We hire out ground-care machines for road banks, dams and solar parks, and our own depots repair them.
We need a tracked, remote-controlled slope mower with a front blade, so that nobody has to walk a steep bank with a machine.

1. Volume is 300 machines a year.
2. It cuts 540 mm wide at any height from 20 to 115 mm. Height is set from the transmitter, and the cut stays level.
3. It drives, turns and stands on 35° slopes, facing up, down or across. On the level it reaches at least 3 km/h.
4. The front blade clears a path for the machine's own tracks in loose earth or snow. It pushes with 900 N, carries 15 kg, comes within 5 mm of the ground and lifts 140 mm clear.
5. It works a full day away from mains power, with only short stops.
6. It weighs no more than 180 kg and fits within 1450 x 1100 x 600 mm with the blade raised, for trailers and site gates.
7. On a stop command, a press of a button on the machine or a lost radio link, the tracks stop and hold, and the cutter stands still within 3 s.
8. Stones stay inside the cutter housing and boots stay outside it.
9. It lives in rain, wet grass and dust, and is hosed down.
10. The front also takes our existing tools, on two vertical M8 bolts 370 mm apart.
11. We pay for repairs. Wearing parts must come off one by one with hand tools and a bench press, without welding.
12. This is a middle-priced machine. Purchase price matters, but a machine standing in the depot costs us more.

## Design

## What the bank asks of the machine

I plan for 161 kg, or 1580 N. On 35° the slope pulls with 1580 × sin 35° = 906 N. Rolling resistance, taken as a tenth of the load on the ground, adds 129 N, so the tracks must give 1035 N. On the level the blade asks for 900 N and rolling for 158 N, together 1058 N.

In thick growth the cutter can take about 13 N m at 3000 rpm, which is 4.1 kW. That settles where the energy comes from.

## Choices that shape the layout

| Question | Option | Result |
|---|---|---|
| Energy | Battery only | 2 kW for 6 h is 12 kWh, or 80 kg at 150 Wh/kg. Less about 27 kg of engine, generator and small batteries, the machine reaches 214 kg: too heavy |
| | Engine with hydraulic track drive | Pumps, oil and hoses to maintain, and still servos for remote steering |
| | **Engine on the cutter, generator for the tracks** | Refuels in minutes; steering is by wire |
| Engine's place | On the frame | The cutter's belt would have to follow the whole height range |
| | **On the deck** | Cutter sits on the crankshaft, but the lift carries the engine |
| Deck lift | Hinged 400 mm behind the cutter | 95 mm of height change tilts it 13.7°, or 128 mm across the cut |
| | **Four equal cranks** | Deck stays level |

The deck hangs between two 40 x 40 x 2.5 rails. The electrics box and gearmotors sit at the rear, where they balance the blade.

## Tracks that pull and hold

Each side has an 800 W, 3000 rpm motor on a 30:1 worm reducer. Motor torque is 2.55 N m, and with about 77% efficiency the output is 59 N m. The track's cord runs at 95.5 mm radius, so both sides pull 2 × 59 / 0.0955 = 1236 N against the 1058 N needed. Ten teeth of 60 mm pitch at 100 rpm give 3.6 km/h.

The 4 N m spring brakes hold 2 × 4 × 30 / 0.0955 = 2513 N, ignoring friction, against 906 N.

Three rollers a side stand 255 mm apart, in a track of 34 links. Each runs on two sealed 6203 bearings. The idler's fork slides in a square guide, and nuts on an M12 rod set the track's tension.

## A deck that rises level

The cranks have 170 mm arms, and tie rods link front to rear. Two 1500 N actuators turn the front pair through 50°, which moves the knife edges from 17 to 131 mm above the ground.

Deck, engine and generator weigh an estimated 44 kg, or 432 N. Fully up, they need 432 × 0.166 = 72 N m, and the actuators give 2 × 1500 × 0.058 = 174 N m. Fully down, it is 34 against 139 N m.

Each crank floats 1.5 mm either way on its pins, because frame, cranks and deck are separate weldments. Ribs of 4 x 40 stiffen the deck under the engine. I estimate its rocking mode at 90 Hz against 50 Hz running speed, still to be tested. The piston also shakes at twice that speed, 100 Hz, which is too near the mode: the ribs must be sized anew.

## Knives, stones and boots

A flat bar carries two swinging knives, so a stone folds a knife back before it bends the crankshaft. Tip speed is 0.27 × 314 = 85 m/s. Skirts reach 5.5 mm below the knife edges. At the front a steel comb with 24 mm gaps lets grass in, with rubber flaps behind it. Clippings leave by two rear outlets.

The knife tips pass about 20 mm inside these outlets, and rubber that swings outward would stop neither stone nor boot. So each has a bolted hood of 3 mm steel, open only downward. Its wall stands about 70 mm outside the tips' circle and reaches as low as the skirts. A stone leaves the tips along a tangent and meets that wall after sqrt(340² - 270²) = 207 mm or more, so it can get out if it flies about atan(5.5 / 207) = 1.5° downward. The hood's roof slopes, and passes 6 mm from the gearmotor's brake with the deck fully up.

An A-section belt drives the 28 V, 1500 W generator at 112/71 = 1.6:1. A folded pan shields belt and pulleys.

## A blade that can hit a kerb

With the blade down, its edge is 238 mm below the hinge. The push gives 900 × 0.238 = 214 N m and 15 kg of soil adds 42 N m. Two actuators give 2 × 1500 × 0.105 = 315 N m, which leaves 59 N m for the blade's own weight: about 13 kg at 0.21 m, or 27 N m.

A kerb can exceed that. So each arm has a heel whose M8 screw bears under the rail when the blade is right down, and the excess goes into the frame. Each hinge lug is welded to the bumper and, by a 30 mm tail, to the rail, so the push does not twist the bumper off.

Six M8 screws, with nuts behind the blade, hold the wear strip. Welded on, it could not be changed with hand tools.

## Pieces and how they are made

At 300 a year, laser cutting, folding, sawing and turning need no costly tools.

| Pieces | Material | Process and what it asks |
|---|---|---|
| Rails, cross members, posts, blade arms | S235 tube | Sawn, welded; bumper bent |
| Brackets, lugs, roller beams, deck, outlet hoods | S235, 3 to 8 mm | Laser, folded where needed; straight bends |
| Cranks, cutter bar, blade, idler forks | S355 | Laser; forks folded, blade folded and rolled |
| Rollers, pulley, adapter, axles | C45, zinc-plated | Turned; keyways broached |
| Sprockets | C45 | Laser, hardened |
| Knives, blade edge | Wear steel 450 HB | Laser; knives cranked and ground |
| Box, belt guard | DC01, 2 mm | Laser, folded |
| Flaps | Rubber | Steel-rule die |

Bought: tracks, gearmotors, engine, generator, belt, actuators, batteries, controllers, radio, switches, bearings, bushes and fasteners.

## Wiring for wash-down and a moving deck

Motor and actuator leads enter the box through one M32 gland in each front corner. Battery and deck leads enter through five M16 glands in the floor. The lid's 4 mm foam is squeezed to 2.8 mm, and the floor has drains. The deck's leads arch over with enough slack for its lowest position.

Two 12 V batteries form a fused pack with covered terminals that slides in from the rear. One pole of the main switch feeds the drives and the other isolates the generator. The engine's stop solenoid must have current to run, so a broken lead also stops the cutter.

## Order of assembly and service

1. Weld and coat the frame and subassemblies.
2. Fit beams, rollers, idlers, gearmotors and sprockets.
3. Fit the wired box, cranks, deck and actuators.
4. Bolt the wear strip to the blade, and pin the blade on.
5. Fit generator, engine, belt, guard and cutter.
6. Slide in the battery pack, bolt it and plug it in.
7. Back off the idlers, lever on the tracks and tension them.
8. Lower the blade to its limit switches, then set the heel screws to a 0.1 mm feeler.

## Check against the brief

| Need | Verdict |
|---|---|
| 1. 300 a year | Met: no process needs a larger batch |
| 2. Cut | Met: 540 mm, 17 to 131 mm, level |
| 3. Speed | Met: 3.6 km/h |
| 3. Pull and hold on 35° | Met in torque. Grip to be tested: standing needs 0.70 of the load on the ground, and climbing 0.80 with rolling |
| 3. Turning on 35° | To be tested |
| 3. Standing | Met by estimate: the mass centre is 241 mm behind the front roller and 209 mm up, so it stands to 49° nose down with the blade empty, and to 40° with 15 kg on it. Empty, it stands to 52° nose up and over 60° across |
| 3. Engine lubrication at 35° | To be tested with the engine's supplier. Small vertical-shaft engines are often approved for only 15 to 25°, so one approved for 35° must be chosen |
| 4. Blade | Met in width (1000 mm against 946 mm over the track units), drive and lifting force, and travel (edge from 3 to 162 mm). Grip in loose earth and snow to be tested: 900 N is 0.57 of the machine's weight, or 0.67 with rolling, and handbooks give tracks about 0.6 on loose earth and 0.3 on packed snow. A miss is likely, so tracks with more bite must be found |
| 5. Full day | To be tested |
| 6. Mass and size | Met: 161 kg estimated, 1305 x 1000 x 512 mm |
| 7. Stop | Tracks met in holding, 2513 N against 906 N; their stop by command, button and lost radio link to be tested. Cutter about 2 s by estimate, to be tested |
| 8. Stones and boots | To be tested: the hoods leave no level way out of the rear outlets, but the whole housing, hoods included, must still be tried with stones and a boot, and at the lowest cut with thick wet grass, which may choke the hoods. If stones get out, hoods and skirts must reach lower |
| 9. Water and dust | To be tested |
| 10. Front tools | Met: two M8, 370 mm apart |
| 11. Repairs | Met for knives, bearings, sprockets, belt, tracks and the blade's wear strip. **Missed** for the deck's skirts and rear wall, which are welded and stiffen the deck. They must be bolted on: the joint has to be worked out, and the deck's rocking mode estimated again |
| 12. Price | Not costed |

The load on the blade sets how far forward the front rollers and idlers stand. At the raised blade's edge, 15 kg hangs 555 mm ahead of the front rollers. The common mass centre is then (161 × 241 - 15 × 555) / 176 = 173 mm behind them and 205 mm up, which gives 40°. With rollers and idlers 60 mm further back, on tracks of 32 links, the machine would lean on its blade at about 30°. The mass centre is an estimate, so a tilt test must confirm it.

These limits stay open:
- A full-speed 35° climb draws about 65 A and the generator gives about 50 A, so the batteries allow it for half an hour at most. The day's mean draw must be worked out.
- Generator and cutter share 4.5 kW, so heavy climbing leaves less than 3 kW for cutting. In thick growth the control must slow the tracks.
- The heel screws protect the actuators only with the blade right down. For a kerb met higher up, the supplier must state their holding load, or an overload link must be added.

The model below still has the skirts and rear wall welded, and release waits for bolted ones and for the ribs' new size.

design.py (build123d, millimetres) builds the pieces and their assembly, and ends with product, the parts list, where each made piece names the folder of its shop programs. Its other words: bodies: what moves as one, the first standing still; joins: how the copies of a body hold; joints: a tree, each at 0 in the pose drawn; stops: copies that meet at the end of a range; loops: pins that close a linkage; couples: gears, screws, belts and cables; rolls: how it runs on the floor; cables: drawn only; order: each copy with the way it comes from, and how far; show: about six seconds of the product at work; along: threaded on before the wire is fixed; yearly: how many are made in a year; spec: the ratings, loads, sizes and flows of such a product; drives: what moves each axis; tools: tool points with their payload; tolerances: datums, sizes and fits that matter, by piece. Part 1 of 5:

FILE: design.py
"""Tracked remote-control slope mower with a front blade, petrol-electric, 540 mm cut.

x runs to the rear, y to the machine's right, z up from the ground. Deck and blade are fully raised.
Of each pair of copies the first is on the left (-y).
"""
import math

from build123d import *


# ---------------------------------------------------------------- frame
RAIL, RAIL_WALL, RAIL_CORNER = 40, 2.5, 4  # square tube
RAIL_Y, RAIL_Z = 310, 277
RAIL_FRONT, RAIL_REAR = -335, 490
CROSS, CROSS_WALL, CROSS_CORNER = 30, 2, 4  # square tube of bumper and cross members
CROSS_X = (329, 470)  # the second lies under the box
BUMPER_STRAIGHT, BUMPER_RADIUS, BUMPER_SWEEP, BUMPER_TAIL = 670, 90, 20, 45  # its ends stay ahead of the tracks
BUMPER_BOLT_Y = 185  # two M8 through the bumper, for other front tools
POST_X = (-80, 295)
POST_LONG, POST_WIDE, POST_WALL, POST_CORNER = 50, 30, 3, 4  # also the tube of blocks and blade arms
FOOT_T = 8
FOOT_OUTLINE = [(-33, -16), (33, -16), (80, 28), (80, 66), (10, 66), (10, 40), (-33, 23)]  # about the post's middle
FOOT_BOLTS = [(26, 51), (64, 51)]
BRACKET_T, BRACKET_BEND, BRACKET_TOP, BRACKET_LOW = 6, 8, 240, 160
BRACKET_OUT, BRACKET_IN, BRACKET_REAR, BRACKET_NOSE = 378, 292, 505, 64
BLOCK_X = 460  # ties the bracket to the rail
LUG_T, LUG_GAP, LUG_R, LUG_HOLE = 4, 21.5, 11, 8.4  # forks for the actuators' eyes
TAB_Y, TAB_WIDE, TAB_BOLT_Z, TAB_HIGH = 85, 40, 316, 31
TAB_FOOT, TAB_STUD, TAB_STUD_LONG = 66, 54, 40  # ahead of the box; each foot carries an upright M6 stud
VENT = 5  # vents of closed tubes

# ---------------------------------------------------------------- running gear
TRACK_Y = 403
TRACK_WIDE, TRACK_BODY, TRACK_TREAD, TRACK_CORD, TRACK_LINKS = 120, 16, 14, 11.5, 34
TREAD_OUTLINE = [(-20, 5), (6, 5), (6, 20), (16, 30), (16, 59), (-10, 59), (-10, 42), (-20, 32)]
HORN_HIGH, HORN_THICK, HORN_GAP, HORN_BASE, HORN_TIP = 18, 11, 20, 26, 10
WINDOW_LONG, WINDOW_WIDE = 32, 16
SPROCKET_X, SPROCKET_Z = 480, 168
SPROCKET_TEETH, SPROCKET_ROOT, SPROCKET_TIP, SPROCKET_T = 10, 84, 96, 12
TOOTH_BASE, TOOTH_TOP = 26, 10
SPROCKET_HOLES, SPROCKET_HOLE, SPROCKET_HOLE_R = 4, 36, 56
HUB_D, HUB_FLANGE, HUB_PILOT, HUB_LONG, HUB_BOLT_R = 80, 17, 40, 40, 32
SHAFT, KEY_WIDE, KEY_HIGH, KEY_SEAT, KEY_WAY = 25, 8, 7, 4, 3.3  # DIN 6885 key on a 25 shaft, reducer and engine alike
DRIVE_KEY, CRANK_KEY, END_WASHER_D, END_WASHER_T = 32, 50, 36, 4
ROLLER_X = (-150, 105, 360)  # the first so far forward that 15 kg on the blade doesn't tip the machine on 35 degrees
ROLLER_D, ROLLER_LONG, ROLLER_WAIST, ROLLER_GAP, ROLLER_BREAK = 80, 108, 40, 48, 2
IDLER_X, IDLER_Z, IDLER_D, IDLER_RIM, IDLER_WEB, IDLER_DISH = -240, 175, 140, 14, 8, 124
IDLER_HUB, IDLER_COLLAR, IDLER_COLLAR_T, IDLER_LONG, IDLER_BORE, IDLER_BREAK = 50, 58, 8, 84, 50.2, 1.5
BEARING_BORE, BEARING_D, BEARING_WIDE, BEARING_RING, BEARING_PRESS = 17, 40, 12, 24.4, 0.02  # 6203-2RS in an N7 seat
WHEEL_BORE, WHEEL_RELIEF, WHEEL_RELIEF_DEEP = 25, 33, 1.5
AXLE_D, AXLE_PROUD, AXLE_PLAY, AXLE_FIT, AXLE_THREAD, AXLE_DRILL = 21, 3, 0.4, 0.03, 20, 26
CHEEK_PLAY = 0.5  # at each end of an axle, for coat and fold; its bolts draw the cheeks in
CLIP_GROOVE, CLIP_SLOT, CLIP_T, CLIP_WIDE, CLIP_LUG, CLIP_GAP = 16.2, 1.1, 1, 2.3, 3.8, 3.3  # DIN 471 circlip outside each inner ring
BEAM_T, BEAM_BEND, BEAM_TOP, BEAM_FRONT, BEAM_REAR = 4, 4, 147, -172, 345
BEAM_LOBE, BEAM_WAIST, BEAM_SCALLOP, BEAM_BLEND = 22, 72, 70, 80
GUIDE, GUIDE_WALL, GUIDE_FRONT, GUIDE_LONG = 40, 2, -132, 182  # guide and slide are precision tube, EN 10305-5, 1 apart all round
SLIDE, SLIDE_WALL, SLIDE_LONG, CAP_T, CAP_SUNK = 34, 2.5, 205, 10, 5
FORK_T, FORK_BEND, FORK_HIGH, FORK_REACH = 6, 8, 36, 76
TENSION_X, TENSION_T, TENSION_ROD = 130, 10, 130

# ---------------------------------------------------------------- gearmotors
REDUCER_Y, REDUCER_WIDE, REDUCER_HALF, REDUCER_CENTRES, RATIO = 237, 92, 60, 50, 30
FLANGE_D, FLANGE_T, FLANGE_BOLT_R, FLANGE_PILOT, HORN_D = 115, 12, 48, 60, 74
MOTOR_D, MOTOR_LONG, BRAKE_LONG = 92, 116, 34
STATOR_D, STATOR_BORE, STATOR_LONG = 84, 53, 70
WORM_D, GLAND_OFFSET, GLAND_ALONG, GLAND_TOP, MOTOR_GLAND = 30, 11, 15, 54, 20

# ---------------------------------------------------------------- deck and its lift
PIVOT_X, PIVOT_HOLE = (-205, 50), 10.1
LEVER_T, LEVER_EYE, LEVER_END = 6, 18, 15
LINK, LINK_DROOP = 170, 12.5  # lower arms
PUSH_CRANK, PUSH_LEAN = 60, -10
TIE_CRANK, TIE_LEAN = 72, 10
TUBE_CRANK, TUBE_LEAN, TUBE_D, TUBE_WALL = 116, -27, 22, 2
BOSS_D, BOSS_LONG = 18, 12
BUSH_BORE, BUSH_D, BUSH_LONG, BUSH_FLANGE, BUSH_T = 10, 12, 7, 18, 1
HANGER_BORE, HANGER_BUSH_D, HANGER_FLANGE = 12, 14, 20  # the bushes that carry the deck
SLEEVE_FIT, SLEEVE_FLANGE, SLEEVE_T, HANGER_WASHER_D, HANGER_WASHER_T = 0.05, 22, 2, 24, 2
LEVER_FLOAT = 1.5  # each way on each pin: frame, levers and deck are welded apart
LUG_TAB, LUG_TAB_AHEAD, SLOT_PLAY = 20, 10, 0.4  # the deck's lugs stand in slots
TIE_SPACER_D, TIE_SPACER = 14, 5
TIE_ROD, ROD_END_LONG, ROD_END_THREAD, ROD_END_BALL, BALL_WIDE = 210, 36, 16, 15.88, 12
CUTTER_X, DECK_TOP, DECK_T, DECK_BEND, SKIRT_T, SKIRT_BEND, SKIRT_HIGH = 20, 220, 4, 4, 3, 3, 90
DECK_FRONT, DECK_REAR, DECK_HALF, DECK_CORNER = -325, 286, 283, 68  # from the cutter's axis
DECK_SIDE_END, DECK_TAIL = 208, 72  # rear corners cut back for the motors
SKIRT_SEAM = 150  # where the skirts meet the rear wall
DECK_RIB_T, DECK_RIB_HIGH, DECK_RIB_NOSE, DECK_RIB_Y, CROSS_RIB_X = 4, 40, 24, 106, -125  # the engine rocks at 90 Hz on them, and runs at 50
LIP_HIGH, LIP_BOLT = 94, 42  # the front guard reaches as low as the skirts
COMB_GAPS, COMB_GAP, COMB_PITCH, COMB_HIGH = 6, 24, 48, 36  # grass comes in between its bars
FLAP_WIDE, FLAP_HIGH, FLAP_T, FLAP_BOLTS, STRIP_HIGH, STRIP_T = 146, 62, 4, 100, 20, 3
OUTLET_WIDE, OUTLET_HIGH, OUTLET_ALONG, OUTLET_BOLT = 160, 60, 100, 20  # for the clippings, in both rear corners
HOOD_T, HOOD_BEND, HOOD_DEEP, HOOD_LIP = 3, 3, 50, 20  # over each outlet; the roof slopes to clear the motor's brake
ENGINE_HOLE, ENGINE_BOLT_R, ENGINE_BOLTS = 136, 101.5, (60, 180, 300)  # 203 circle of vertical-shaft engines
SPARE_HOLES = [(-68, -122), (-68, 122)]
GENERATOR_D, GENERATOR_HIGH, GENERATOR_EARS, GENERATOR_EAR_T, GENERATOR_HOLE, BELT_TAKE_UP = 116, 100, 73, 12, 80, (-10, 20)  # hole and slots

# ---------------------------------------------------------------- engine, belt and cutter, fitted
CRANK_SHOULDER, CRANK_END = -13, -68  # below the deck's top
ENGINE_CASE, ENGINE_WAIST, SHROUD_D, SHROUD_TOP, RECOIL_D, ENGINE_HIGH = 190, 140, 240, 228, 144, 292
BELT_WIDE, BELT_HIGH, BELT_CORD = 13, 8, 3.3  # section A
BELT_CENTRES, PULLEY_PITCH, GENERATOR_PITCH = 185, 112, 71
GROOVE_ANGLE, GROOVE_DEEP = 34, 12  # ISO 4183 groove A, datum width 11, for pulleys up to 118
PULLEY_LONG, PULLEY_RIM, PULLEY_HUB = 25, 18, 44
ADAPTER_LONG, ADAPTER_D, ADAPTER_FLANGE, ADAPTER_FLANGE_T, ADAPTER_BOLT_R = 31, 42, 84, 10, 31
BAR_T, BAR_WIDE, KNIFE_PIVOT = 6, 56, 165
KNIFE_T, KNIFE_WIDE, KNIFE_REACH, KNIFE_HEEL, KNIFE_BEVEL = 3, 48, 104, 22, 25
KNIFE_KNEE, KNIFE_CRANK, KNIFE_DROP, KNIFE_BEND, KNIFE_EDGE = 26, 20, 10, 9, 48  # the edge runs 5 below every screw head
KNIFE_BUSH, KNIFE_BUSH_BORE, KNIFE_FLANGE, KNIFE_FLANGE_T, KNIFE_PLAY = 20, 10.2, 30, 5, 0.5  # clamped to the bar: only the knife swings
GUARD_T, GUARD_BEND, GUARD_DEEP, GUARD_HOLE = 2, 2, 42, 50  # a pan under belt and pulleys
GUARD_ENDS = [(-64, 67), (248, 46)]  # of its flat floor: from the cutter's axis, and half its width there
GUARD_FLANGE, GUARD_STUD, GUARD_STUD_Y, STUD_LONG = 26, 16, 30, 16

# ---------------------------------------------------------------- actuators
CLOSED, STROKE, EYE_HOLE, EYE_WIDE = 155, 50, 8.2, 20
THRUST, ROD_SPEED = 1500, 6  # N and mm/s
GEAR_FROM, GEAR_TO, CAN_D, CAN_OFFSET, CAN_TO, BARREL, BARREL_TO, ROD_D = 14, 38, 38, 38, 110, 30, 138, 20
COVER_T, CAP_LONG, SEAM = 8, 10, 0.6  # gear cover, end caps of barrel and motor
DECK_PUSH_TILT, BLADE_PUSH_TILT = 4.5, 2
BLADE_PUSH_X, BLADE_PUSH_Y, BLADE_PUSH_Z = -383, 220, 340
CABLE_TIE_ALONG, CABLE_TIE_WIDE, CABLE_TIE_T, CABLE_TIE_HEAD = 90, 3.6, 1.2, (6.4, 4.6, 6.2)  # round each deck actuator's motor; keeps the blade's lead off the track

# ---------------------------------------------------------------- front blade
HINGE_X, HINGE_Z, HINGE_LUG_T, HINGE_LUG_R = -345, 241, 8, 18  # under the bumper; the stroke brings the edge to the ground
HINGE_LUG_TAIL = 30  # each lug reaches under the rail and is welded along it, so the push can't twist the bumper off
EDGE_X, EDGE_Z, BLADE_T, BLADE_WIDE, BLADE_TOP_WIDE = -705, 164, 3, 1000, 905
BLADE_TOE, BLADE_RAKE, BLADE_RADIUS, BLADE_ROLL, BLADE_HEAD, BLADE_BEND, BLADE_FLANGE = 40, 33, 270, 51, 18, 3, 9
WEAR_WIDE, WEAR_T, WEAR_PROUD = 40, 4, 4
WEAR_BOLT, WEAR_BOLT_Y = 20, (90, 250, 430)  # up from the edge, and to each side; clear of the ribs
ARM_LONG, ARM_DROOP, TAIL_GAP = 238, 17, 3
# With the blade down, a screw in each arm's heel bears under the rail and takes the push. It has 3 of adjustment either way,
# and is set to a feeler and locked once the actuators have stopped on their own limit switches
HEEL_SCREW_X, HEEL_TOP, HEEL_NOSE, HEEL_PLAY, HEEL_PAD, HEEL_PAD_T = 70, -7, 24, 0.1, 30, 6  # from the hinge, blade down
RIB_T, RIB_TOE, RIB_HEEL = 4, 10, [(120, -14), (176, 4), (176, 60)]  # from the edge
END_T, END_TOE, END_DEEP, END_INSET, END_PLAY = 3, 25, (8, 28, 10), 4, 0.15  # a crescent behind each end: its depth from the face at toe, middle and top

# ---------------------------------------------------------------- rear box and electrics
BOX_T, BOX_BEND = 2, 2
BOX_FRONT, BOX_REAR, BOX_TOP, BOX_RIDGE, BOX_EAVE, BOX_LOW, BOX_NOSE = 348, 500, 441, 423, 365, 246, 325
BOX_SCREW_X, BOX_SCREW_Z = (337, 372, 444), 285
LID_LIP, LID_FRONT_Z, LID_REAR_Z, LID_REAR_Y = 24, 427, 351, (-260, -30, 260)
LID_PLAY, LID_CHEEK = 1, 12  # the lid laps over all four walls
SEAL_WIDE, SEAL_T, SEAL_GAP = 10, 4, 2.8  # foam strip between the lid and the walls' edges, squeezed 30%
ENTRY_Y, ENTRY_Z, ENTRY_GLAND = 300, 350, 32
MOTOR_LEAD, THIN_LEAD = 13, 6  # over the sheath: 3 x 6 mm2; 2 x 1 mm2 or 7 x 0.25 mm2
ENTRY_WAYS = {"motor": ((0, 4), MOTOR_LEAD), "hall": ((0, -7.5), THIN_LEAD),  # in each gland's slit insert: place, cable; the plugs pass its body
              "deck": ((-6.1, -4.3), THIN_LEAD), "blade": ((6.1, -4.3), THIN_LEAD)}
FLOOR_GLAND, FLOOR_GLAND_BORE, FLOOR_GLAND_X, LEAD_BEND = 16, 10, 372, 25  # for the leads to deck and batteries
FLOOR_GLAND_Y = {"engine": -4, "generator minus": 32, "battery minus": 116, "battery plus": 152, "generator plus": 188}
DRAIN, DRAIN_X, DRAIN_Y = 6, (363, 445), 280
CONTROLLER_X, CONTROLLER_Z, CONTROLLER_WIDE, CONTROLLER_LOW, CONTROLLER_TOP, CONTROLLER_LONG = 415, 374, 86, -10, 38, 115
CONTROLLER_SCREWS = [(-36, -3), (-18, 30), (18, 30), (36, -3)]
CONTROLLER_PLUGS = {"minus": (-20, 2), "plus": (20, 2), "signal": (0, 22)}  # on its inner end
MOTOR_PLUGS, MOTOR_PLUG_ALONG, PLUG_HIGH = {"motor": (0, 18, 20), "hall": (22, 12, 5)}, 100, 5  # underneath, near that end: place, diameter, height
SWITCH_Y, SWITCH_DOWN, PANEL_HOLE = 171, 34, 22.3
SWITCH_D, SWITCH_DEEP, SWITCH_STUDS, SWITCH_STUD = 50, 26, 22, 10  # two poles
STOP_Y, STOP_Z = 30, 322  # on the rear wall
AERIAL_Y, AERIAL_DOWN, AERIAL_D, AERIAL_HIGH, AERIAL_HOLE = -110, 82, 40, 14, 8.2  # a low puck on the lid's slope
RECEIVER_Y, RECEIVER_Z, EARTH_Y, EARTH_Z = -10, 384, 262, 386
FUSE_AT, FUSE_STUDS, MINUS_AT, MINUS_STUDS = (408, 146), (-42, 0, 42), (404, 36), (-33, -11, 11, 33)  # on the floor
GENERATOR_FUSE_AT, GENERATOR_FUSE_STUDS = (448, 200), (-21, 21)
CONTACTOR_AT, CONTACTOR_STUDS, BRANCH_AT, BRANCH_STUDS = (448, 125), (-11, 11), (437, 55), (7, 17)
UNIT_SCREWS, BRANCH_SCREWS, UNIT_BASE, UNIT_STUD, CONTACTOR_HIGH = 56, 28, 20, 14, 38
BOARD_AT, BOARD_LONG, BOARD_WIDE, BOARD_T, BOARD_INSET, BOARD_HOLE, STANDOFF = (412, -110), 170, 100, 1.6, 5, 3.2, 16
SOCKETS = {"left deck": (-66, 32), "right deck": (-52, 32), "left blade": (-32, 32), "right blade": (-18, 32), "engine": (14, 32), "contactor": (36, 32),
           "supply": (66, 32), "stop": (74, -14), "receiver": (22, -36), "left controller": (-60, -36), "right controller": (56, -36)}  # on the board
BATTERY_X, BATTERY_LONG, BATTERY_WIDE, BATTERY_HIGH = 416, 151, 98, 95  # under the box
TRAY_T, TRAY_BEND, TRAY_LOW, PAD_T = 3, 3, 137, 3
TRAY_HALF, LEG_X, LEG_WIDE, TRAY_BOLT_Y, TRAY_FLANGE = 102, (316, 448), 44, 120, 134  # the legs are the side stops: 204 for cases of 98 +-2
TRAY_LIP, TRAY_LIP_HALF, BUFFER_D, BUFFER_T = 20, 60, 10, 3  # rubber buffers take up the cases' tolerance
STRAP_T, STRAP_WIDE, STRAP_BOLT_Y, STRAP_END, EAR_WIDE, POST_INSET, POST_APART = 6, 25, 113, 12, 50, 22, 60  # the strap's bolts take 1 N m
PACK_FUSE_Y, PACK_FUSE_LONG, PACK_FUSE_COVER, PACK_FUSE_FOOT, PACK_FUSE_SCREWS = -64, 76, 50, 7, (-31, 31)  # on the strap, before the plus post
PLUG_WIDE, PLUG_THICK, PLUG_LONG, PLUG_NOSE, PLUG_POLES, SOCKET_LONG, SOCKET_SCREWS = 46, 20, 32, 20, 20, 54, (9, 26)  # on the strap too
TERMINAL_D, TERMINAL_HIGH, BOOT_D, BOOT_HIGH, BOOT_LEAD, BOOT_REACH, BOOT_GRIP = 12, 3, 22, 16, 7, 18, 0.6

# ---------------------------------------------------------------- standard sizes
CLEAR = {3: 3.4, 4: 4.5, 5: 5.5, 6: 6.6, 8: 9, 10: 11, 12: 13}
PITCH = {3: 0.5, 4: 0.7, 5: 0.8, 6: 1, 8: 1.25, 10: 1.5, 12: 1.75}
FLATS = {5: 8, 6: 10, 8: 13, 10: 16, 12: 18}
HEX_HEAD = {5: 3.5, 6: 4, 8: 5.3, 10: 6.4}
NUT_HIGH = {5: 4.7, 6: 5.2, 8: 6.8, 10: 8.4, 12: 10.8}
NYLON_HIGH = {5: 6.2, 6: 7, 8: 9.2, 10: 11.4}
WASHER = {6: (6.4, 12, 1.6), 8: (8.4, 16, 1.6), 10: (10.5, 20, 2)}
BUTTON = {4: (7.6, 2.2, 2.5), 5: (9.5, 2.75, 3), 8: (14, 4.4, 5)}
SHOULDER = {8: (6, 11, 4.6, 13, 5.5, 4), 10: (8, 13, 6.25, 16, 7, 5)}  # thread, its length, neck, head, its height, key
CLINCH_HOLE, STANDOFF_D = 6.4, 4.2
RIVET_HOLE, RIVET_HEAD, RIVET_HEAD_T = {5: 7, 8: 11}, {5: 10, 8: 16}, {5: 1, 8: 1.5}  # rivet nuts
RIVET_LONG, RIVET_THREAD = {5: 9.8, 8: 12.9}, {5: 5.5, 8: 8}
SUNK_HEAD = 22.4  # ISO 10642, M10
GLAND = {16: (19, 23, 7, 22, 5), 32: (36, 35, 9, 41, 7)}  # spanner size, height, thread's length, the nut's spanner size and height
LEAD_IN, HAT_LEAD_IN, RUBBER_CORNER = 0.5, 0.3, 5


def sin(angle):
    return math.sin(math.radians(angle))


def cos(angle):
    return math.cos(math.radians(angle))


def step(start, length, angle):
    """The point that lies so far from start, in that direction."""
    return start[0] + length * cos(angle), start[1] + length * sin(angle)


def bearing_of(a, b):
    return math.degrees(math.atan2(b[1] - a[1], b[0] - a[0]))


def swing(pivot, pin, eye, length):
    """Degrees that a crank turns until its pin lies so far from the actuator's rear eye."""
    crank, base = math.dist(pivot, pin), math.dist(pivot, eye)
    angle = lambda side: math.degrees(math.acos((crank ** 2 + base ** 2 - side ** 2) / (2 * crank * base)))
    return abs(angle(length) - angle(math.dist(pin, eye)))


# ---------------------------------------------------------------- places that follow from the sizes
SIDES = (-1, 1)
ORIGIN = (0, 0)
RAIL_IN, RAIL_OUT, RAIL_TOP, RAIL_LOW = RAIL_Y - RAIL / 2, RAIL_Y + RAIL / 2, RAIL_Z + RAIL / 2, RAIL_Z - RAIL / 2
RAIL_LONG, RAIL_X = RAIL_REAR - RAIL_FRONT, (RAIL_FRONT + RAIL_REAR) / 2
CROSS_Z, CROSS_LOW, CROSS_LONG = RAIL_TOP - CROSS / 2, RAIL_TOP - CROSS, 2 * RAIL_IN
BUMPER_X, BUMPER_FACE = RAIL_FRONT - CROSS / 2, RAIL_FRONT - CROSS
BUMPER_END = step(step((BUMPER_RADIUS, BUMPER_STRAIGHT / 2), BUMPER_RADIUS, 180 - BUMPER_SWEEP), BUMPER_TAIL, 90 - BUMPER_SWEEP)
POST_Y, POST_HIGH, BLOCK_HIGH = RAIL_OUT - POST_WIDE / 2, RAIL_LOW - BEAM_TOP - FOOT_T, RAIL_LOW - BRACKET_TOP
FOOT_WAYS = (1, -1)  # each foot reaches towards the beam's middle
BEAM_BOLTS = [(x + way * u, POST_Y + v) for x, way in zip(POST_X, FOOT_WAYS) for u, v in FOOT_BOLTS]
BRACKET_FRONT, BRACKET_FACE = POST_X[1] + POST_LONG / 2 + BRACKET_T, BRACKET_OUT - BRACKET_T
ROLLER_Z = TRACK_TREAD + TRACK_BODY + ROLLER_D / 2
ROLLER_AXLE, IDLER_AXLE = ROLLER_LONG + 2 * AXLE_PROUD, IDLER_LONG + 2 * AXLE_PROUD
BEAM_HALF, FORK_HALF = ROLLER_AXLE / 2 + CHEEK_PLAY + BEAM_T, IDLER_AXLE / 2 + CHEEK_PLAY + FORK_T
GUIDE_Z = BEAM_TOP + GUIDE / 2
SLIDE_FRONT = IDLER_X + FORK_REACH + FORK_T
CAP_X = SLIDE_FRONT + SLIDE_LONG - CAP_SUNK
HUB_Y = TRACK_Y - SPROCKET_T / 2 - HUB_FLANGE
WHEELS = [((SPROCKET_X, SPROCKET_Z), SPROCKET_ROOT), ((IDLER_X, IDLER_Z), IDLER_D / 2),
          ((ROLLER_X[0], ROLLER_Z), ROLLER_D / 2), ((ROLLER_X[-1], ROLLER_Z), ROLLER_D / 2)]

LINK_PIN, PUSH_PIN = step(ORIGIN, LINK, -LINK_DROOP), step(ORIGIN, PUSH_CRANK, 90 - PUSH_LEAN)
TIE_PIN, TUBE_PIN = step(ORIGIN, TIE_CRANK, 90 - TIE_LEAN), step(ORIGIN, TUBE_CRANK, 90 - TUBE_LEAN)
LEVER_OUT = RAIL_IN - BUSH_T - LEVER_FLOAT
LEVER_Y, LEVER_IN = LEVER_OUT - LEVER_T / 2, LEVER_OUT - LEVER_T
TUBE_LONG = 2 * LEVER_OUT + 2
DECK_LUG_OUT, SLEEVE_LONG = LEVER_IN - BUSH_T - LEVER_FLOAT - SLEEVE_T, SLEEVE_T + BUSH_LONG + 2 * LEVER_FLOAT
DECK_PINS = [(x + LINK_PIN[0], RAIL_Z + LINK_PIN[1]) for x in PIVOT_X]
TIE_PINS = [(x + TIE_PIN[0], RAIL_Z + TIE_PIN[1]) for x in PIVOT_X]
TIE_Y = LEVER_IN - TIE_SPACER - BALL_WIDE / 2
DECK_ROD_EYE = (PIVOT_X[0] + PUSH_PIN[0], RAIL_Z + PUSH_PIN[1])
DECK_EYE = step(DECK_ROD_EYE, CLOSED + STROKE, -DECK_PUSH_TILT)
DECK_SWING = swing((PIVOT_X[0], RAIL_Z), DECK_ROD_EYE, DECK_EYE, CLOSED)
SKIRT_PATH = [(DECK_FRONT + DECK_T, FLAP_WIDE + 3), (DECK_FRONT + DECK_T, DECK_HALF - DECK_CORNER), (DECK_FRONT + DECK_CORNER, DECK_HALF - 2), (SKIRT_SEAM, DECK_HALF - 2)]
WALL_PATH = [SKIRT_PATH[-1], (DECK_SIDE_END - 2, DECK_HALF - 2), (DECK_REAR - 2, DECK_TAIL)]  # the rear wall's right half
WALL_SLANT, SKIRT_LOW = bearing_of(*WALL_PATH[1:]), -DECK_T - SKIRT_HIGH
OUTLET_AT = step(step(WALL_PATH[1], OUTLET_ALONG, WALL_SLANT), SKIRT_T / 2, WALL_SLANT + 90)  # on its outside
HOOD_LOW = OUTLET_BOLT + SKIRT_LOW  # from its bolts; as low as the skirts
HOOD_PATH = [(STRIP_HIGH / 2, HOOD_T / 2), (HOOD_LOW + OUTLET_HIGH + 2, HOOD_T / 2), (HOOD_LOW + HOOD_LIP, HOOD_DEEP), (HOOD_LOW, HOOD_DEEP)]  # up, outward
FLAP_Y = [s * (FLAP_WIDE / 2 + 1) for s in SIDES]
GUARD_STUDS = [(x + e * GUARD_STUD, s * GUARD_STUD_Y) for (x, half), e in zip(GUARD_ENDS, SIDES) for s in SIDES]
GENERATOR_X = CUTTER_X + BELT_CENTRES
TIED_LEAD = (CAN_D + THIN_LEAD) / 2  # from the axis of the actuator's motor
PULLEY_Z = DECK_TOP + CRANK_SHOULDER - PULLEY_LONG
BELT_Z = PULLEY_Z + PULLEY_LONG - PULLEY_RIM / 2
ADAPTER_Z = PULLEY_Z - ADAPTER_LONG
BAR_Z = ADAPTER_Z - BAR_T
KNIFE_Z, KNIFE_BUSH_LONG = BAR_Z - KNIFE_T - KNIFE_PLAY, KNIFE_FLANGE_T + KNIFE_T + KNIFE_PLAY
KNIFE_FOOT = KNIFE_KNEE + KNIFE_DROP * cos(KNIFE_CRANK) / sin(KNIFE_CRANK)

BLADE_EYE = (BLADE_PUSH_X, BLADE_PUSH_Z)
BLADE_ROD_EYE = step(BLADE_EYE, CLOSED, 180 - BLADE_PUSH_TILT)
BLADE_SWING = swing((HINGE_X, HINGE_Z), BLADE_ROD_EYE, BLADE_EYE, CLOSED + STROKE)
BLADE_CENTRE = step(step(ORIGIN, BLADE_TOE, BLADE_RAKE), BLADE_RADIUS, BLADE_RAKE + 90)  # from the edge
BLADE_LEAN = BLADE_RAKE + BLADE_ROLL
WEAR_HOLES = [(WEAR_BOLT, s * y) for s in SIDES for y in WEAR_BOLT_Y]
HINGE_GAP = POST_WIDE + 2 * BUSH_T + 1.5
HEEL_LEAN = ARM_DROOP + BLADE_SWING
ARM_TAIL = (RAIL_LOW - HINGE_Z - TAIL_GAP) / sin(HEEL_LEAN)
HEEL_Z = HEEL_TOP - POST_LONG / 2
HEEL_ENDS = ((POST_LONG / 2 + HEEL_Z * cos(HEEL_LEAN)) / sin(HEEL_LEAN) - HEEL_SCREW_X,
             HEEL_NOSE - POST_LONG / 2 * cos(HEEL_LEAN) / sin(HEEL_LEAN))  # of its axis, from the screw

BOX_HALF, BOX_FLOOR = RAIL_OUT + RIVET_HEAD_T[5], RAIL_TOP + BOX_T
LID_FRONT, LID_REAR, LID_HALF = BOX_FRONT - LID_PLAY, BOX_REAR + LID_PLAY, BOX_HALF + BOX_T + LID_PLAY  # its inside
LID_PATH = [(LID_FRONT - BOX_T / 2, BOX_TOP - LID_LIP), (LID_FRONT - BOX_T / 2, BOX_TOP - BOX_T / 2), (BOX_RIDGE, BOX_TOP - BOX_T / 2),
            (LID_REAR + BOX_T / 2, BOX_EAVE), (LID_REAR + BOX_T / 2, BOX_EAVE - LID_LIP)]
LID_SLOPE = bearing_of(LID_PATH[2], LID_PATH[3])
SWITCH_AT, AERIAL_AT = (step(step(LID_PATH[2], down, LID_SLOPE), BOX_T / 2, LID_SLOPE + 90) for down in (SWITCH_DOWN, AERIAL_DOWN))
SWITCH_WAY = (cos(LID_SLOPE + 90), 0, sin(LID_SLOPE + 90))
BOARD_HOLES = [(u, v * (BOARD_WIDE / 2 - BOARD_INSET)) for u in (BOARD_INSET - BOARD_LONG / 2, 0, BOARD_LONG / 2 - BOARD_INSET) for v in SIDES]
BOARD_POSTS = [(BOARD_AT[0] - v, BOARD_AT[1] + u) for u, v in BOARD_HOLES]
BOARD_TOP = RAIL_TOP + STANDOFF + BOARD_T
FLOOR_SCREWS = [(x, y + s * span / 2) for (x, y), span in
                ((FUSE_AT, UNIT_SCREWS), (GENERATOR_FUSE_AT, UNIT_SCREWS), (CONTACTOR_AT, UNIT_SCREWS), (MINUS_AT, UNIT_SCREWS), (BRANCH_AT, BRANCH_SCREWS)) for s in SIDES]
BATTERY_Y, BATTERY_Z = BATTERY_WIDE / 2, TRAY_LOW + TRAY_T + PAD_T
STRAP_Z, TRAY_TOP = BATTERY_Z + BATTERY_HIGH, CROSS_LOW - RIVET_HEAD_T[8]
STRAP_SCREWS = [PACK_FUSE_Y + v for v in PACK_FUSE_SCREWS] + list(SOCKET_SCREWS)

UP = (Align.CENTER, Align.CENTER, Align.MIN)
DOWN = (Align.CENTER, Align.CENTER, Align.MAX)


# ================================================================ sketches and features that pieces share
def wrap(circles):
    """The direction of the outward normal along each straight run of a band round circles, anticlockwise."""
    pairs = zip(circles, circles[1:] + circles[:1])
    return [bearing_of(a, b) - math.degrees(math.acos((ra - rb) / math.dist(a, b))) for (a, ra), (b, rb) in pairs]


def hull(*circles, grow=0):
    """The outline of a band round circles (centre, radius), given anticlockwise."""
    normals = wrap(list(circles))
    with BuildSketch(mode=Mode.PRIVATE) as outline:
        with BuildLine():
            for k, (centre, radius) in enumerate(circles):
                arrive, leave = normals[k - 1], normals[k]
                following, its_radius = circles[(k + 1) % len(circles)]
                ThreePointArc(*(step(centre, radius + grow, arrive + (leave - arrive) % 360 * f) for f in (0, 0.5, 1)))
                Line(step(centre, radius + grow, leave), step(following, its_radius + grow, leave))
        make_face()
    return outline.sketch


def folded(points, thickness, bend):
    """The section of a sheet whose middle follows points, with that inner bend radius."""
    ways, r = [bearing_of(a, b) for a, b in zip(points, points[1:])], bend + thickness / 2
    with BuildSketch(mode=Mode.PRIVATE) as section:
        with BuildLine():
            for side in (-thickness / 2, thickness / 2):
                here = step(points[0], side, ways[0] + 90)
                for corner, arrive, leave in zip(points[1:], ways, ways[1:]):
                    turn = (leave - arrive + 180) % 360 - 180
                    hand = math.copysign(1, turn)
                    centre = step(corner, r / cos(turn / 2), arrive + turn / 2 + 90 * hand)
                    arc = [step(centre, r - hand * side, arrive + turn * f - 90 * hand) for f in (0, 0.5, 1)]
                    Line(here, arc[0])
                    ThreePointArc(*arc)
                    here = arc[-1]
                Line(here, step(points[-1], side, ways[-1] + 90))
            for end, way in ((points[0], ways[0]), (points[-1], ways[-1])):
                Line(step(end, thickness / 2, way - 90), step(end, thickness / 2, way + 90))
        make_face()
    return section.sketch


def tube_section(wide, high, wall, corner):
    with BuildSketch(mode=Mode.PRIVATE) as section:
        RectangleRounded(wide, high, corner)
        RectangleRounded(wide - 2 * wall, high - 2 * wall, corner - wall, mode=Mode.SUBTRACT)
    return section.sketch


def outline(points, radius=0):
    """A polygon with its corners rounded."""
    area = sum(a[0] * b[1] - a[1] * b[0] for a, b in zip(points, points[1:] + points[:1]))
    with BuildSketch(mode=Mode.PRIVATE) as shape:
        Polygon(*(points if area > 0 else points[::-1]), align=None)
        if radius:
            fillet(shape.vertices(), radius)
    return shape.sketch


def holes(places, diameter):
    with BuildSketch(mode=Mode.PRIVATE) as pattern:
        with Locations(*places):
            Circle(diameter / 2)
    return pattern.sketch


def turned(profile):
    """A body of revolution about z from its half section (radius, z)."""
    with BuildPart(mode=Mode.PRIVATE) as body:
        with BuildSketch(Plane.XZ):
            add(outline(profile))
        revolve(axis=Axis.Z)
    return body.part


def both_ends(half):
    """A half section that is the same at both ends, from the points of its upper end."""
    return half + [(r, -z) for r, z in reversed(half)]


def keyway():
    with BuildSketch(mode=Mode.PRIVATE) as slot:
        Rectangle(SHAFT / 2 + KEY_WAY, KEY_WIDE, align=(Align.MIN, Align.CENTER))
    return slot.sketch


def at(x, y, z, way=(0, 0, 1), across=None):
    """A place whose z points that way."""
    return Location(Plane((x, y, z), x_dir=across or ((0, 1, 0) if abs(way[0]) > 0.5 else (1, 0, 0)), z_dir=way))


def out(side, x, y, z):
    """A place on that side of the machine whose z points outward."""
    return at(x, side * y, z, (0, side, 0))


def inward(side, x, y, z):
    return at(x, side * y, z, (0, -side, 0))


def under(x, y, z):
    return at(x, y, z, (0, 0, -1))


# ================================================================ frame
def make_side_rail():
    with BuildPart() as rail:
        with BuildSketch(Plane.YZ):
            add(tube_section(RAIL, RAIL, RAIL_WALL, RAIL_CORNER))
        extrude(amount=RAIL_LONG / 2, both=True)
        with BuildSketch(Plane.XZ):
            add(holes([(x - RAIL_X, 0) for x in PIVOT_X], PIVOT_HOLE))
            add(holes([(x - RAIL_X, BOX_SCREW_Z - RAIL_Z) for x in BOX_SCREW_X], RIVET_HOLE[5]))  # in both walls: one rail for either side
        extrude(amount=RAIL, both=True, mode=Mode.SUBTRACT)
    return rail.part


def make_cross_member():
    with BuildPart() as member:
        with BuildSketch(Plane.XZ):
            add(tube_section(CROSS, CROSS, CROSS_WALL, CROSS_CORNER))
        extrude(amount=CROSS_LONG / 2, both=True)
        with BuildSketch():
            Circle(VENT / 2)
            add(holes([(0, s * TRAY_BOLT_Y) for s in SIDES], RIVET_HOLE[8]))
        extrude(amount=-CROSS, mode=Mode.SUBTRACT)
    return member.part


def make_bumper():
    tail = step(BUMPER_END, -BUMPER_TAIL, 90 - BUMPER_SWEEP)
    with BuildPart() as bumper:
        with BuildLine() as path:
            Line((0, -BUMPER_STRAIGHT / 2), (0, BUMPER_STRAIGHT / 2))
            for s in SIDES:
                TangentArc((0, s * BUMPER_STRAIGHT / 2), (tail[0], s * tail[1]), tangent=(0, s))
                Line((tail[0], s * tail[1]), (BUMPER_END[0], s * BUMPER_END[1]))
        with BuildSketch(Plane((*BUMPER_END, 0), x_dir=(0, 0, 1), z_dir=(sin(BUMPER_SWEEP), cos(BUMPER_SWEEP), 0))):
            add(tube_section(CROSS, CROSS, CROSS_WALL, CROSS_CORNER))
        sweep(path=path.wire())
        with Locations(*((0, s * BUMPER_BOLT_Y) for s in SIDES)):
            Cylinder(CLEAR[8] / 2, CROSS, mode=Mode.SUBTRACT)
    return bumper.part


def make_post(high=POST_HIGH):
    with BuildPart() as post:
        with BuildSketch():
            add(tube_section(POST_LONG, POST_WIDE, POST_WALL, POST_CORNER))
        extrude(amount=high)
    return post.part


def make_bracket_block():
    return make_post(BLOCK_HIGH)


def make_post_foot():
    with BuildPart() as foot:
        with BuildSketch():
            add(outline(FOOT_OUTLINE, 5))
            add(holes(FOOT_BOLTS, CLEAR[10]), mode=Mode.SUBTRACT)
            Circle(FOOT_T / 2, mode=Mode.SUBTRACT)  # drains the post
        extrude(amount=FOOT_T / 2, both=True)
    return foot.part


def motor_bracket(side):
    """A folded shelf, about the sprocket's axis on the face that the reducer seats on."""
    top, low, front = BRACKET_TOP - SPROCKET_Z, BRACKET_LOW - SPROCKET_Z, BRACKET_FRONT - SPROCKET_X
    rear, middle = BRACKET_REAR - SPROCKET_X, side * BRACKET_T / 2
    path = [(middle, -BRACKET_NOSE - 1), (middle, top - BRACKET_T / 2), (side * (BRACKET_IN - BRACKET_FACE), top - BRACKET_T / 2)]
    with BuildPart() as bracket:
        with BuildSketch(Plane.YZ.offset(front)):
            add(folded(path, BRACKET_T, BRACKET_BEND))
        extrude(amount=BRACKET_NOSE + 1 - front)
        with BuildSketch(Plane.XZ):
            Circle(BRACKET_NOSE)
            add(outline([(front, low), (rear, low), (rear, top + 1), (front, top + 1)]))
            Circle(FLANGE_PILOT / 2 + 0.2, mode=Mode.SUBTRACT)
            with PolarLocations(FLANGE_BOLT_R, 4, 45):
                Circle(CLEAR[8] / 2, mode=Mode.SUBTRACT)
        extrude(amount=BRACKET_OUT - BRACKET_IN, both=True, mode=Mode.INTERSECT)
    return bracket.part


def make_left_motor_bracket():
    return motor_bracket(-1)


def make_right_motor_bracket():
    return motor_bracket(1)


def make_bracket_rib():
    with BuildPart() as rib:
        with BuildSketch():
            RectangleRounded(BRACKET_OUT - BRACKET_IN, BRACKET_TOP - BRACKET_LOW, 3)
        extrude(amount=BRACKET_T)
    return rib.part


def eye_plate(shape, thickness, hole):
    """A flat lug that stands across y, with its pin hole at the origin."""
    with BuildPart() as lug:
        with BuildSketch(Plane.XZ):
            add(shape)
            Circle(hole / 2, mode=Mode.SUBTRACT)
        extrude(amount=thickness / 2, both=True)
    return lug.part


def make_deck_actuator_lug():
    foot = RAIL_TOP - DECK_EYE[1] + 1
    return eye_plate(hull((ORIGIN, LUG_R), ((1 - LUG_R, foot), 1), ((28, foot), 1)), LUG_T, LUG_HOLE)


def bumper_room(pin):
    """The bumper's section as seen from a pin, and all behind it."""
    face, top, low = BUMPER_FACE - pin[0], RAIL_TOP - pin[1], CROSS_LOW - pin[1]
    return outline([(face, low), (face + 2 * CROSS, low), (face + 2 * CROSS, top), (face, top)])


def make_blade_actuator_lug():
    face, top = BUMPER_FACE - BLADE_PUSH_X, RAIL_TOP - BLADE_PUSH_Z
    with BuildSketch() as shape:
        add(hull((ORIGIN, LUG_R), ((face - 2, top - 17), 4), ((face + CROSS - 8, top + 2), 4)))
        add(bumper_room(BLADE_EYE), mode=Mode.SUBTRACT)
    return eye_plate(shape.sketch, LUG_T, LUG_HOLE)


def make_hinge_lug():
    face, low = BUMPER_FACE - HINGE_X, CROSS_LOW - HINGE_Z
    rail_end, rail_low = RAIL_FRONT - HINGE_X, RAIL_LOW - HINGE_Z
    with BuildSketch() as shape:
        add(hull((ORIGIN, HINGE_LUG_R), ((rail_end + HINGE_LUG_TAIL - 8, rail_low), 8), ((face - 4, low + CROSS - 10), 6)))
        add(bumper_room((HINGE_X, HINGE_Z)), mode=Mode.SUBTRACT)
        with Locations((rail_end - 1, rail_low)):
            Rectangle(RAIL, RAIL, align=(Align.MIN, Align.MIN), mode=Mode.SUBTRACT)  # clears the rail's end; the tail is welded from outside the pair
    return eye_plate(shape.sketch, HINGE_LUG_T, BUSH_BORE + 0.3)


def make_box_tab():
    """An angle on the cross member, about the box's front lower edge."""
    t = LUG_T / 2
    with BuildPart() as tab:
        with BuildSketch(Plane.XZ):
            add(folded([(-TAB_FOOT, t), (-t, t), (-t, TAB_HIGH)], LUG_T, LUG_T))
        extrude(amount=TAB_WIDE / 2, both=True)
        fillet(tab.edges().filter_by(Axis.Z).group_by(Axis.X)[0] + tab.edges().filter_by(Axis.X).group_by(Axis.Z)[-1], 4)
        with Locations((-TAB_STUD, 0, 0)):
            Cylinder(CLEAR[6] / 2, LUG_T, align=UP, mode=Mode.SUBTRACT)
        with Locations(at(0, 0, TAB_BOLT_Z - RAIL_TOP, (-1, 0, 0))):
            Cylinder(CLEAR[5] / 2, LUG_T, align=UP, mode=Mode.SUBTRACT)
    return tab.part


def make_heel_pad():
    with BuildPart() as pad:
        with BuildSketch():
            RectangleRounded(HEEL_PAD, HEEL_PAD - 6, 3)
        extrude(amount=HEEL_PAD_T)
    return pad.part


def make_battery_tray():
    """The pack is built and wired in it on the bench; its four legs are then bolted under the cross members."""
    leg, floor, top = TRAY_HALF + TRAY_T / 2, TRAY_T / 2, TRAY_TOP - TRAY_LOW - TRAY_T / 2
    lip, half = (BATTERY_LONG + TRAY_T) / 2 + BUFFER_T, TRAY_HALF - TRAY_BEND - TRAY_T
    front, rear = LEG_X[0] - BATTERY_X, LEG_X[1] + LEG_WIDE - BATTERY_X
    with BuildPart() as tray:
        with BuildSketch():
            add(outline([(front, -half), (rear, -half), (rear, half), (front, half)]))
            RectangleRounded(EAR_WIDE, 2 * (STRAP_BOLT_Y + STRAP_END), 5)
        extrude(amount=TRAY_T)
        for x in LEG_X:
            with BuildSketch(Plane.YZ.offset(x - BATTERY_X)):
                add(folded([(-TRAY_FLANGE, top), (-leg, top), (-leg, floor), (leg, floor), (leg, top), (TRAY_FLANGE, top)], TRAY_T, TRAY_BEND))
            extrude(amount=LEG_WIDE)
        with BuildSketch():
            add(holes([(0, s * STRAP_BOLT_Y) for s in SIDES], CLEAR[6]))
            add(holes([(x - BATTERY_X, s * TRAY_BOLT_Y) for x in CROSS_X for s in SIDES], CLEAR[8] + 1))
            with GridLocations(2 * (lip - 3 * TRAY_T + TRAY_LIP), 0, 2, 1):
                Rectangle(2 * TRAY_LIP, 2 * (TRAY_LIP_HALF + TRAY_T))  # frees the lips
        extrude(amount=TRAY_TOP - TRAY_LOW, mode=Mode.SUBTRACT)
        with BuildSketch(Plane.XZ):
            add(folded([(-lip, TRAY_LIP), (-lip, floor), (lip, floor), (lip, TRAY_LIP)], TRAY_T, TRAY_BEND))
        extrude(amount=TRAY_LIP_HALF, both=True)
    return tray.part


def make_battery_pad():
    with BuildPart() as pad:
        with BuildSketch():
            RectangleRounded(BATTERY_LONG - 2 * TRAY_BEND, 2 * BATTERY_WIDE, RUBBER_CORNER)
        extrude(amount=PAD_T)
    return pad.part


def make_battery_strap():
    with BuildPart() as strap:
        with BuildSketch():
            RectangleRounded(STRAP_WIDE, 2 * (STRAP_BOLT_Y + STRAP_END), 5)
            add(holes([(0, s * STRAP_BOLT_Y) for s in SIDES], 6), mode=Mode.SUBTRACT)  # M6
            add(holes([(0, y) for y in STRAP_SCREWS], 5), mode=Mode.SUBTRACT)  # M5
        extrude(amount=STRAP_T)
    return strap.part


# ================================================================ running gear
def make_roller_beam():
    """An upturned channel with a lobe round each roller's axle; the origin is on its top."""
    cheek, axle, waist = BEAM_HALF - BEAM_T / 2, ROLLER_Z - BEAM_TOP, BEAM_WAIST - BEAM_TOP
    first, last, brow, low = ROLLER_X[0], ROLLER_X[-1], -3 * BEAM_T, axle - BEAM_LOBE - 1
    with BuildPart() as beam:
        with BuildSketch(Plane.YZ.offset(BEAM_FRONT - 1)):
            add(folded([(-cheek, low), (-cheek, -BEAM_T / 2), (cheek, -BEAM_T / 2), (cheek, low)], BEAM_T, BEAM_BEND))
        extrude(amount=last + BEAM_LOBE - BEAM_FRONT + 2)
        with BuildSketch(Plane.XZ) as side:
            add(hull(((first, axle), BEAM_LOBE), ((last, axle), BEAM_LOBE), ((BEAM_REAR - 10, brow - 10), 10), ((BEAM_FRONT + 10, brow - 10), 10)))
            add(outline([(BEAM_FRONT, brow - 10), (BEAM_REAR, brow - 10), (BEAM_REAR, 1), (BEAM_FRONT, 1)]))
            for a, b in zip(ROLLER_X, ROLLER_X[1:]):
                add(outline([(a - BEAM_SCALLOP / 2, 2 * low - waist), (b + BEAM_SCALLOP / 2, 2 * low - waist), (b - BEAM_SCALLOP, waist), (a + BEAM_SCALLOP, waist)]), mode=Mode.SUBTRACT)
            fillet([v for v in side.vertices() if v.Y < waist + 1 and first + 1 < v.X < last - 1], BEAM_BLEND)
            add(holes([(x, axle) for x in ROLLER_X], CLEAR[10]), mode=Mode.SUBTRACT)
        extrude(amount=BEAM_HALF + 1, both=True, mode=Mode.INTERSECT)
        with BuildSketch():
            add(holes([(x, s * (TRACK_Y - y)) for x, y in BEAM_BOLTS for s in SIDES], CLEAR[10]))  # both rows: one beam for either side
            with Locations((BEAM_FRONT, 0)):
                SlotOverall(60, IDLER_RIM + 8)  # the idler backs into this to take the track
        extrude(amount=-BEAM_T, mode=Mode.SUBTRACT)
    return beam.part


def square_tube(size, wall, long):
    with BuildPart() as tube:
        with BuildSketch(Plane.YZ):
            add(tube_section(size, size, wall, RAIL_CORNER))
        extrude(amount=long)
    return tube.part


def make_idler_guide():
    return square_tube(GUIDE, GUIDE_WALL, GUIDE_LONG)


def make_idler_slide():
    return square_tube(SLIDE, SLIDE_WALL, SLIDE_LONG)


def make_slide_cap():
    """Stands in the slide's end, so that its weld stays within the tube's outline."""
    size = SLIDE - 2 * SLIDE_WALL - SLOT_PLAY
    with BuildPart() as cap:
        with BuildSketch():
            RectangleRounded(size, size, 2)
            Circle(12 / 2, mode=Mode.SUBTRACT)  # M12
        extrude(amount=CAP_T)
    return cap.part


def make_tension_block():
    with BuildPart() as block:
        with BuildSketch():
            RectangleRounded(GUIDE - 4, GUIDE, 2)
            Circle(CLEAR[12] / 2, mode=Mode.SUBTRACT)
        extrude(amount=TENSION_T)
    return block.part

def make_idler_fork():
    """A U whose legs rise a little to the idler's axle, which is the origin."""
    leg, back, drop, nose = FORK_HALF - FORK_T / 2, FORK_REACH + FORK_T / 2, GUIDE_Z - IDLER_Z, FORK_HIGH / 2
    with BuildPart() as fork:
        with BuildSketch():
            add(folded([(-nose - 1, -leg), (back, -leg), (back, leg), (-nose - 1, leg)], FORK_T, FORK_BEND))
        extrude(amount=FORK_HIGH, both=True)
        with BuildSketch(Plane.XZ):
            add(hull((ORIGIN, nose), ((FORK_REACH / 2, drop), nose)))
            with Locations((FORK_REACH / 2, drop)):
                Rectangle(FORK_REACH, FORK_HIGH, align=(Align.MIN, Align.CENTER))
            Circle(CLEAR[10] / 2, mode=Mode.SUBTRACT)
        extrude(amount=FORK_HALF + 1, both=True, mode=Mode.INTERSECT)
    return fork.part


def bearing_seat(long):
    """One end of a wheel's bore, from the inside out: relief, shoulder, seat, lead-in."""
    end, floor, seat = long / 2, long / 2 - BEARING_WIDE, (BEARING_D - BEARING_PRESS) / 2
    return [(WHEEL_BORE / 2, floor - WHEEL_RELIEF_DEEP), (WHEEL_RELIEF / 2, floor - WHEEL_RELIEF_DEEP), (WHEEL_RELIEF / 2, floor),
            (seat, floor), (seat, end - LEAD_IN), (seat + LEAD_IN, end)]


def make_roller():
    end, rim = ROLLER_LONG / 2, ROLLER_D / 2
    with BuildPart() as roller:
        add(turned(both_ends(bearing_seat(ROLLER_LONG) + [(rim - ROLLER_BREAK, end), (rim, end - ROLLER_BREAK), (rim, ROLLER_GAP / 2), (ROLLER_WAIST / 2, ROLLER_GAP / 2)])))
    return roller.part


def make_idler_hub():
    end, r, web = IDLER_LONG / 2, IDLER_HUB / 2, IDLER_WEB / 2
    with BuildPart() as hub:
        add(turned(both_ends(bearing_seat(IDLER_LONG) + [(r - 1, end), (r, end - 1)])))
        add(turned([(r - 1, web), (IDLER_COLLAR / 2, web), (IDLER_COLLAR / 2, web + IDLER_COLLAR_T), (r - 1, web + IDLER_COLLAR_T)]))
    return hub.part


def make_idler_disc():
    rim, web, r, dish = IDLER_RIM / 2, IDLER_WEB / 2, IDLER_D / 2, IDLER_DISH / 2
    with BuildPart() as disc:
        add(turned(both_ends([(IDLER_BORE / 2, web - LEAD_IN), (IDLER_BORE / 2 + LEAD_IN, web), (dish - rim + web, web), (dish, rim),
                              (r - IDLER_BREAK, rim), (r, rim - IDLER_BREAK)])))
    return disc.part


def wheel_axle(wheel):
    """A standing axle with a shoulder and a circlip groove for each inner ring, tapped M10 at both ends."""
    end, shoulder, journal = wheel / 2 + AXLE_PROUD, wheel / 2 - BEARING_WIDE - AXLE_PLAY / 2, (BEARING_BORE - AXLE_FIT) / 2
    clip = (wheel + AXLE_PLAY) / 2
    bore = [(0, end - AXLE_DRILL), (8.5 / 2, end - AXLE_DRILL), (8.5 / 2, end - AXLE_THREAD), (10 / 2, end - AXLE_THREAD), (10 / 2, end)]
    groove = [(journal, clip + CLIP_SLOT), (CLIP_GROOVE / 2, clip + CLIP_SLOT), (CLIP_GROOVE / 2, clip), (journal, clip)]
    with BuildPart() as axle:
        add(turned(both_ends(bore + [(journal - LEAD_IN, end), (journal, end - LEAD_IN), *groove, (journal, shoulder), (AXLE_D / 2, shoulder)])))
    return axle.part


def make_roller_axle():
    return wheel_axle(ROLLER_LONG)


def make_idler_axle():
    return wheel_axle(IDLER_LONG)


def make_sprocket():
    base = SPROCKET_ROOT - 2
    with BuildPart() as sprocket:
        with BuildSketch() as plate:
            Circle(SPROCKET_ROOT)
            with PolarLocations(0, SPROCKET_TEETH):
                add(outline([(base - 4, -TOOTH_BASE / 2), (base, -TOOTH_BASE / 2), (SPROCKET_TIP, -TOOTH_TOP / 2),
                             (SPROCKET_TIP, TOOTH_TOP / 2), (base, TOOTH_BASE / 2), (base - 4, TOOTH_BASE / 2)]))
            fillet(plate.vertices(), 4)
            Circle(HUB_PILOT / 2 + 0.2, mode=Mode.SUBTRACT)
            with PolarLocations(SPROCKET_HOLE_R, SPROCKET_HOLES, 45):
                Circle(SPROCKET_HOLE / 2, mode=Mode.SUBTRACT)
            with PolarLocations(HUB_BOLT_R, 4):
                Circle(CLEAR[8] / 2, mode=Mode.SUBTRACT)
        extrude(amount=SPROCKET_T)
    return sprocket.part


def keyed_bore(long):
    """A bore for the 25 shaft, from its upper end down, with a lead-in at both."""
    r = SHAFT / 2
    return [(r + LEAD_IN, long), (r, long - LEAD_IN), (r, LEAD_IN), (r + LEAD_IN, 0)]


def flanged_hub(flange, thick, pilot, long, bolt_r, bolts, first):
    r, p = flange / 2, pilot / 2
    with BuildPart() as hub:
        add(turned(keyed_bore(long) + [(r - 1, 0), (r, 1), (r, thick - 1), (r - 1, thick), (p, thick), (p, long - 1), (p - 1, long)]))
        with BuildSketch():
            add(keyway())
            with PolarLocations(bolt_r, bolts, first):
                Circle(8 / 2)  # M8
        extrude(amount=long, mode=Mode.SUBTRACT)
    return hub.part


def make_sprocket_hub():
    return flanged_hub(HUB_D, HUB_FLANGE, HUB_PILOT, HUB_LONG, HUB_BOLT_R, 4, 0)


def make_end_washer():
    return make_ring(CLEAR[8], END_WASHER_D, END_WASHER_T)


def make_track():
    """An endless rubber track as it lies on the wheels: staggered lugs outside, two rows of horns inside, a window for each tooth."""
    cord = hull(*WHEELS, grow=TRACK_CORD).face().outer_wire()
    start = cord.param_at_point((SPROCKET_X + SPROCKET_ROOT + TRACK_CORD, SPROCKET_Z, 0))

    def link(k):
        """The place of link k on the running face: x along the track, y across it, z outward."""
        u = (start + k / TRACK_LINKS) % 1
        point, along = cord.position_at(u), cord.tangent_at(u)
        normal = Vector(along.Y, 0, -along.X)
        point = Vector(point.X, 0, point.Y)
        if normal.dot(point - Vector(ROLLER_X[1], 0, SPROCKET_Z)) < 0:
            normal = -normal
        return Plane(point - normal * TRACK_CORD, x_dir=(normal.Z, 0, -normal.X), z_dir=normal).location

    with BuildPart(mode=Mode.PRIVATE) as lug:
        with BuildSketch(Plane.XY.offset(TRACK_BODY / 2)):
            add(outline(TREAD_OUTLINE))
        extrude(amount=TRACK_BODY / 2 + TRACK_TREAD, taper=6)
    with BuildPart(mode=Mode.PRIVATE) as horn:
        with BuildSketch(Plane.XZ):
            add(outline([(-HORN_BASE / 2, 3), (-HORN_TIP / 2, -HORN_HIGH), (HORN_TIP / 2, -HORN_HIGH), (HORN_BASE / 2, 3)]))
        extrude(amount=HORN_THICK / 2, both=True)
    with BuildPart() as track:
        with BuildSketch(Plane.XZ):
            add(hull(*WHEELS, grow=TRACK_BODY))
            add(hull(*WHEELS), mode=Mode.SUBTRACT)
        extrude(amount=TRACK_WIDE / 2, both=True)
        with Locations(*(link(k + 0.25) for k in range(TRACK_LINKS)), *(link(k + 0.75) * Rot(0, 0, 180) for k in range(TRACK_LINKS))):
            add(lug.part)
        with Locations(*(link(k + 0.5) * Pos(0, s * (HORN_GAP + HORN_THICK) / 2, 0) for k in range(TRACK_LINKS) for s in SIDES)):
            add(horn.part)
        with Locations(*(link(k) * Pos(0, 0, -4) for k in range(TRACK_LINKS))):
            Box(WINDOW_LONG, WINDOW_WIDE, 2 * TRACK_BODY + TRACK_TREAD, align=UP, mode=Mode.SUBTRACT)
    return track.part


# ================================================================ gearmotor (bought)
# About the output axis on the flange's face: z points outward, the worm lies along x, at y = -side x centres.
WORM_Z = REDUCER_Y - BRACKET_FACE
SHAFT_SHOULDER, SHAFT_END = HUB_Y - BRACKET_FACE, HUB_Y - BRACKET_FACE + HUB_LONG - 2
WHEEL_R = REDUCER_CENTRES - WORM_D / 2 - 0.5


def make_reducer_case(side):
    worm = at(0, -side * REDUCER_CENTRES, WORM_Z, (1, 0, 0))
    with BuildPart() as case:
        with BuildSketch(Plane.XY.offset(WORM_Z)):
            with Locations((0, -side * 12)):
                RectangleRounded(2 * REDUCER_HALF, 2 * REDUCER_HALF + 24, 14)
        extrude(amount=REDUCER_WIDE / 2 - 6, both=True)
        with Locations((0, 0, WORM_Z)):
            Cylinder(REDUCER_HALF - 8, REDUCER_WIDE)
        Cylinder(HORN_D / 2, -WORM_Z, align=DOWN)
        Cylinder(FLANGE_D / 2, FLANGE_T, align=DOWN)
        Cylinder(FLANGE_PILOT / 2, BRACKET_T - 1, align=UP)
        with BuildSketch():
            with PolarLocations(FLANGE_BOLT_R, 4, 45):
                Circle(8 / 2)  # M8
        extrude(amount=-FLANGE_T, mode=Mode.SUBTRACT)
        with Locations((0, 0, WORM_Z)):
            Cylinder(WHEEL_R + 8, 44, mode=Mode.SUBTRACT)  # oil bath
        with Locations((0, 0, WORM_Z - 36)):
            Cylinder(15.05, 50 - WORM_Z, align=UP, mode=Mode.SUBTRACT)  # bearings and lip seal of the output
        with Locations(worm * Pos(0, 0, -8)):
            Cylinder(WORM_D / 2 + 4, 76, mode=Mode.SUBTRACT)
            Cylinder(7.55, 2 * REDUCER_HALF, mode=Mode.SUBTRACT)
    return case.part
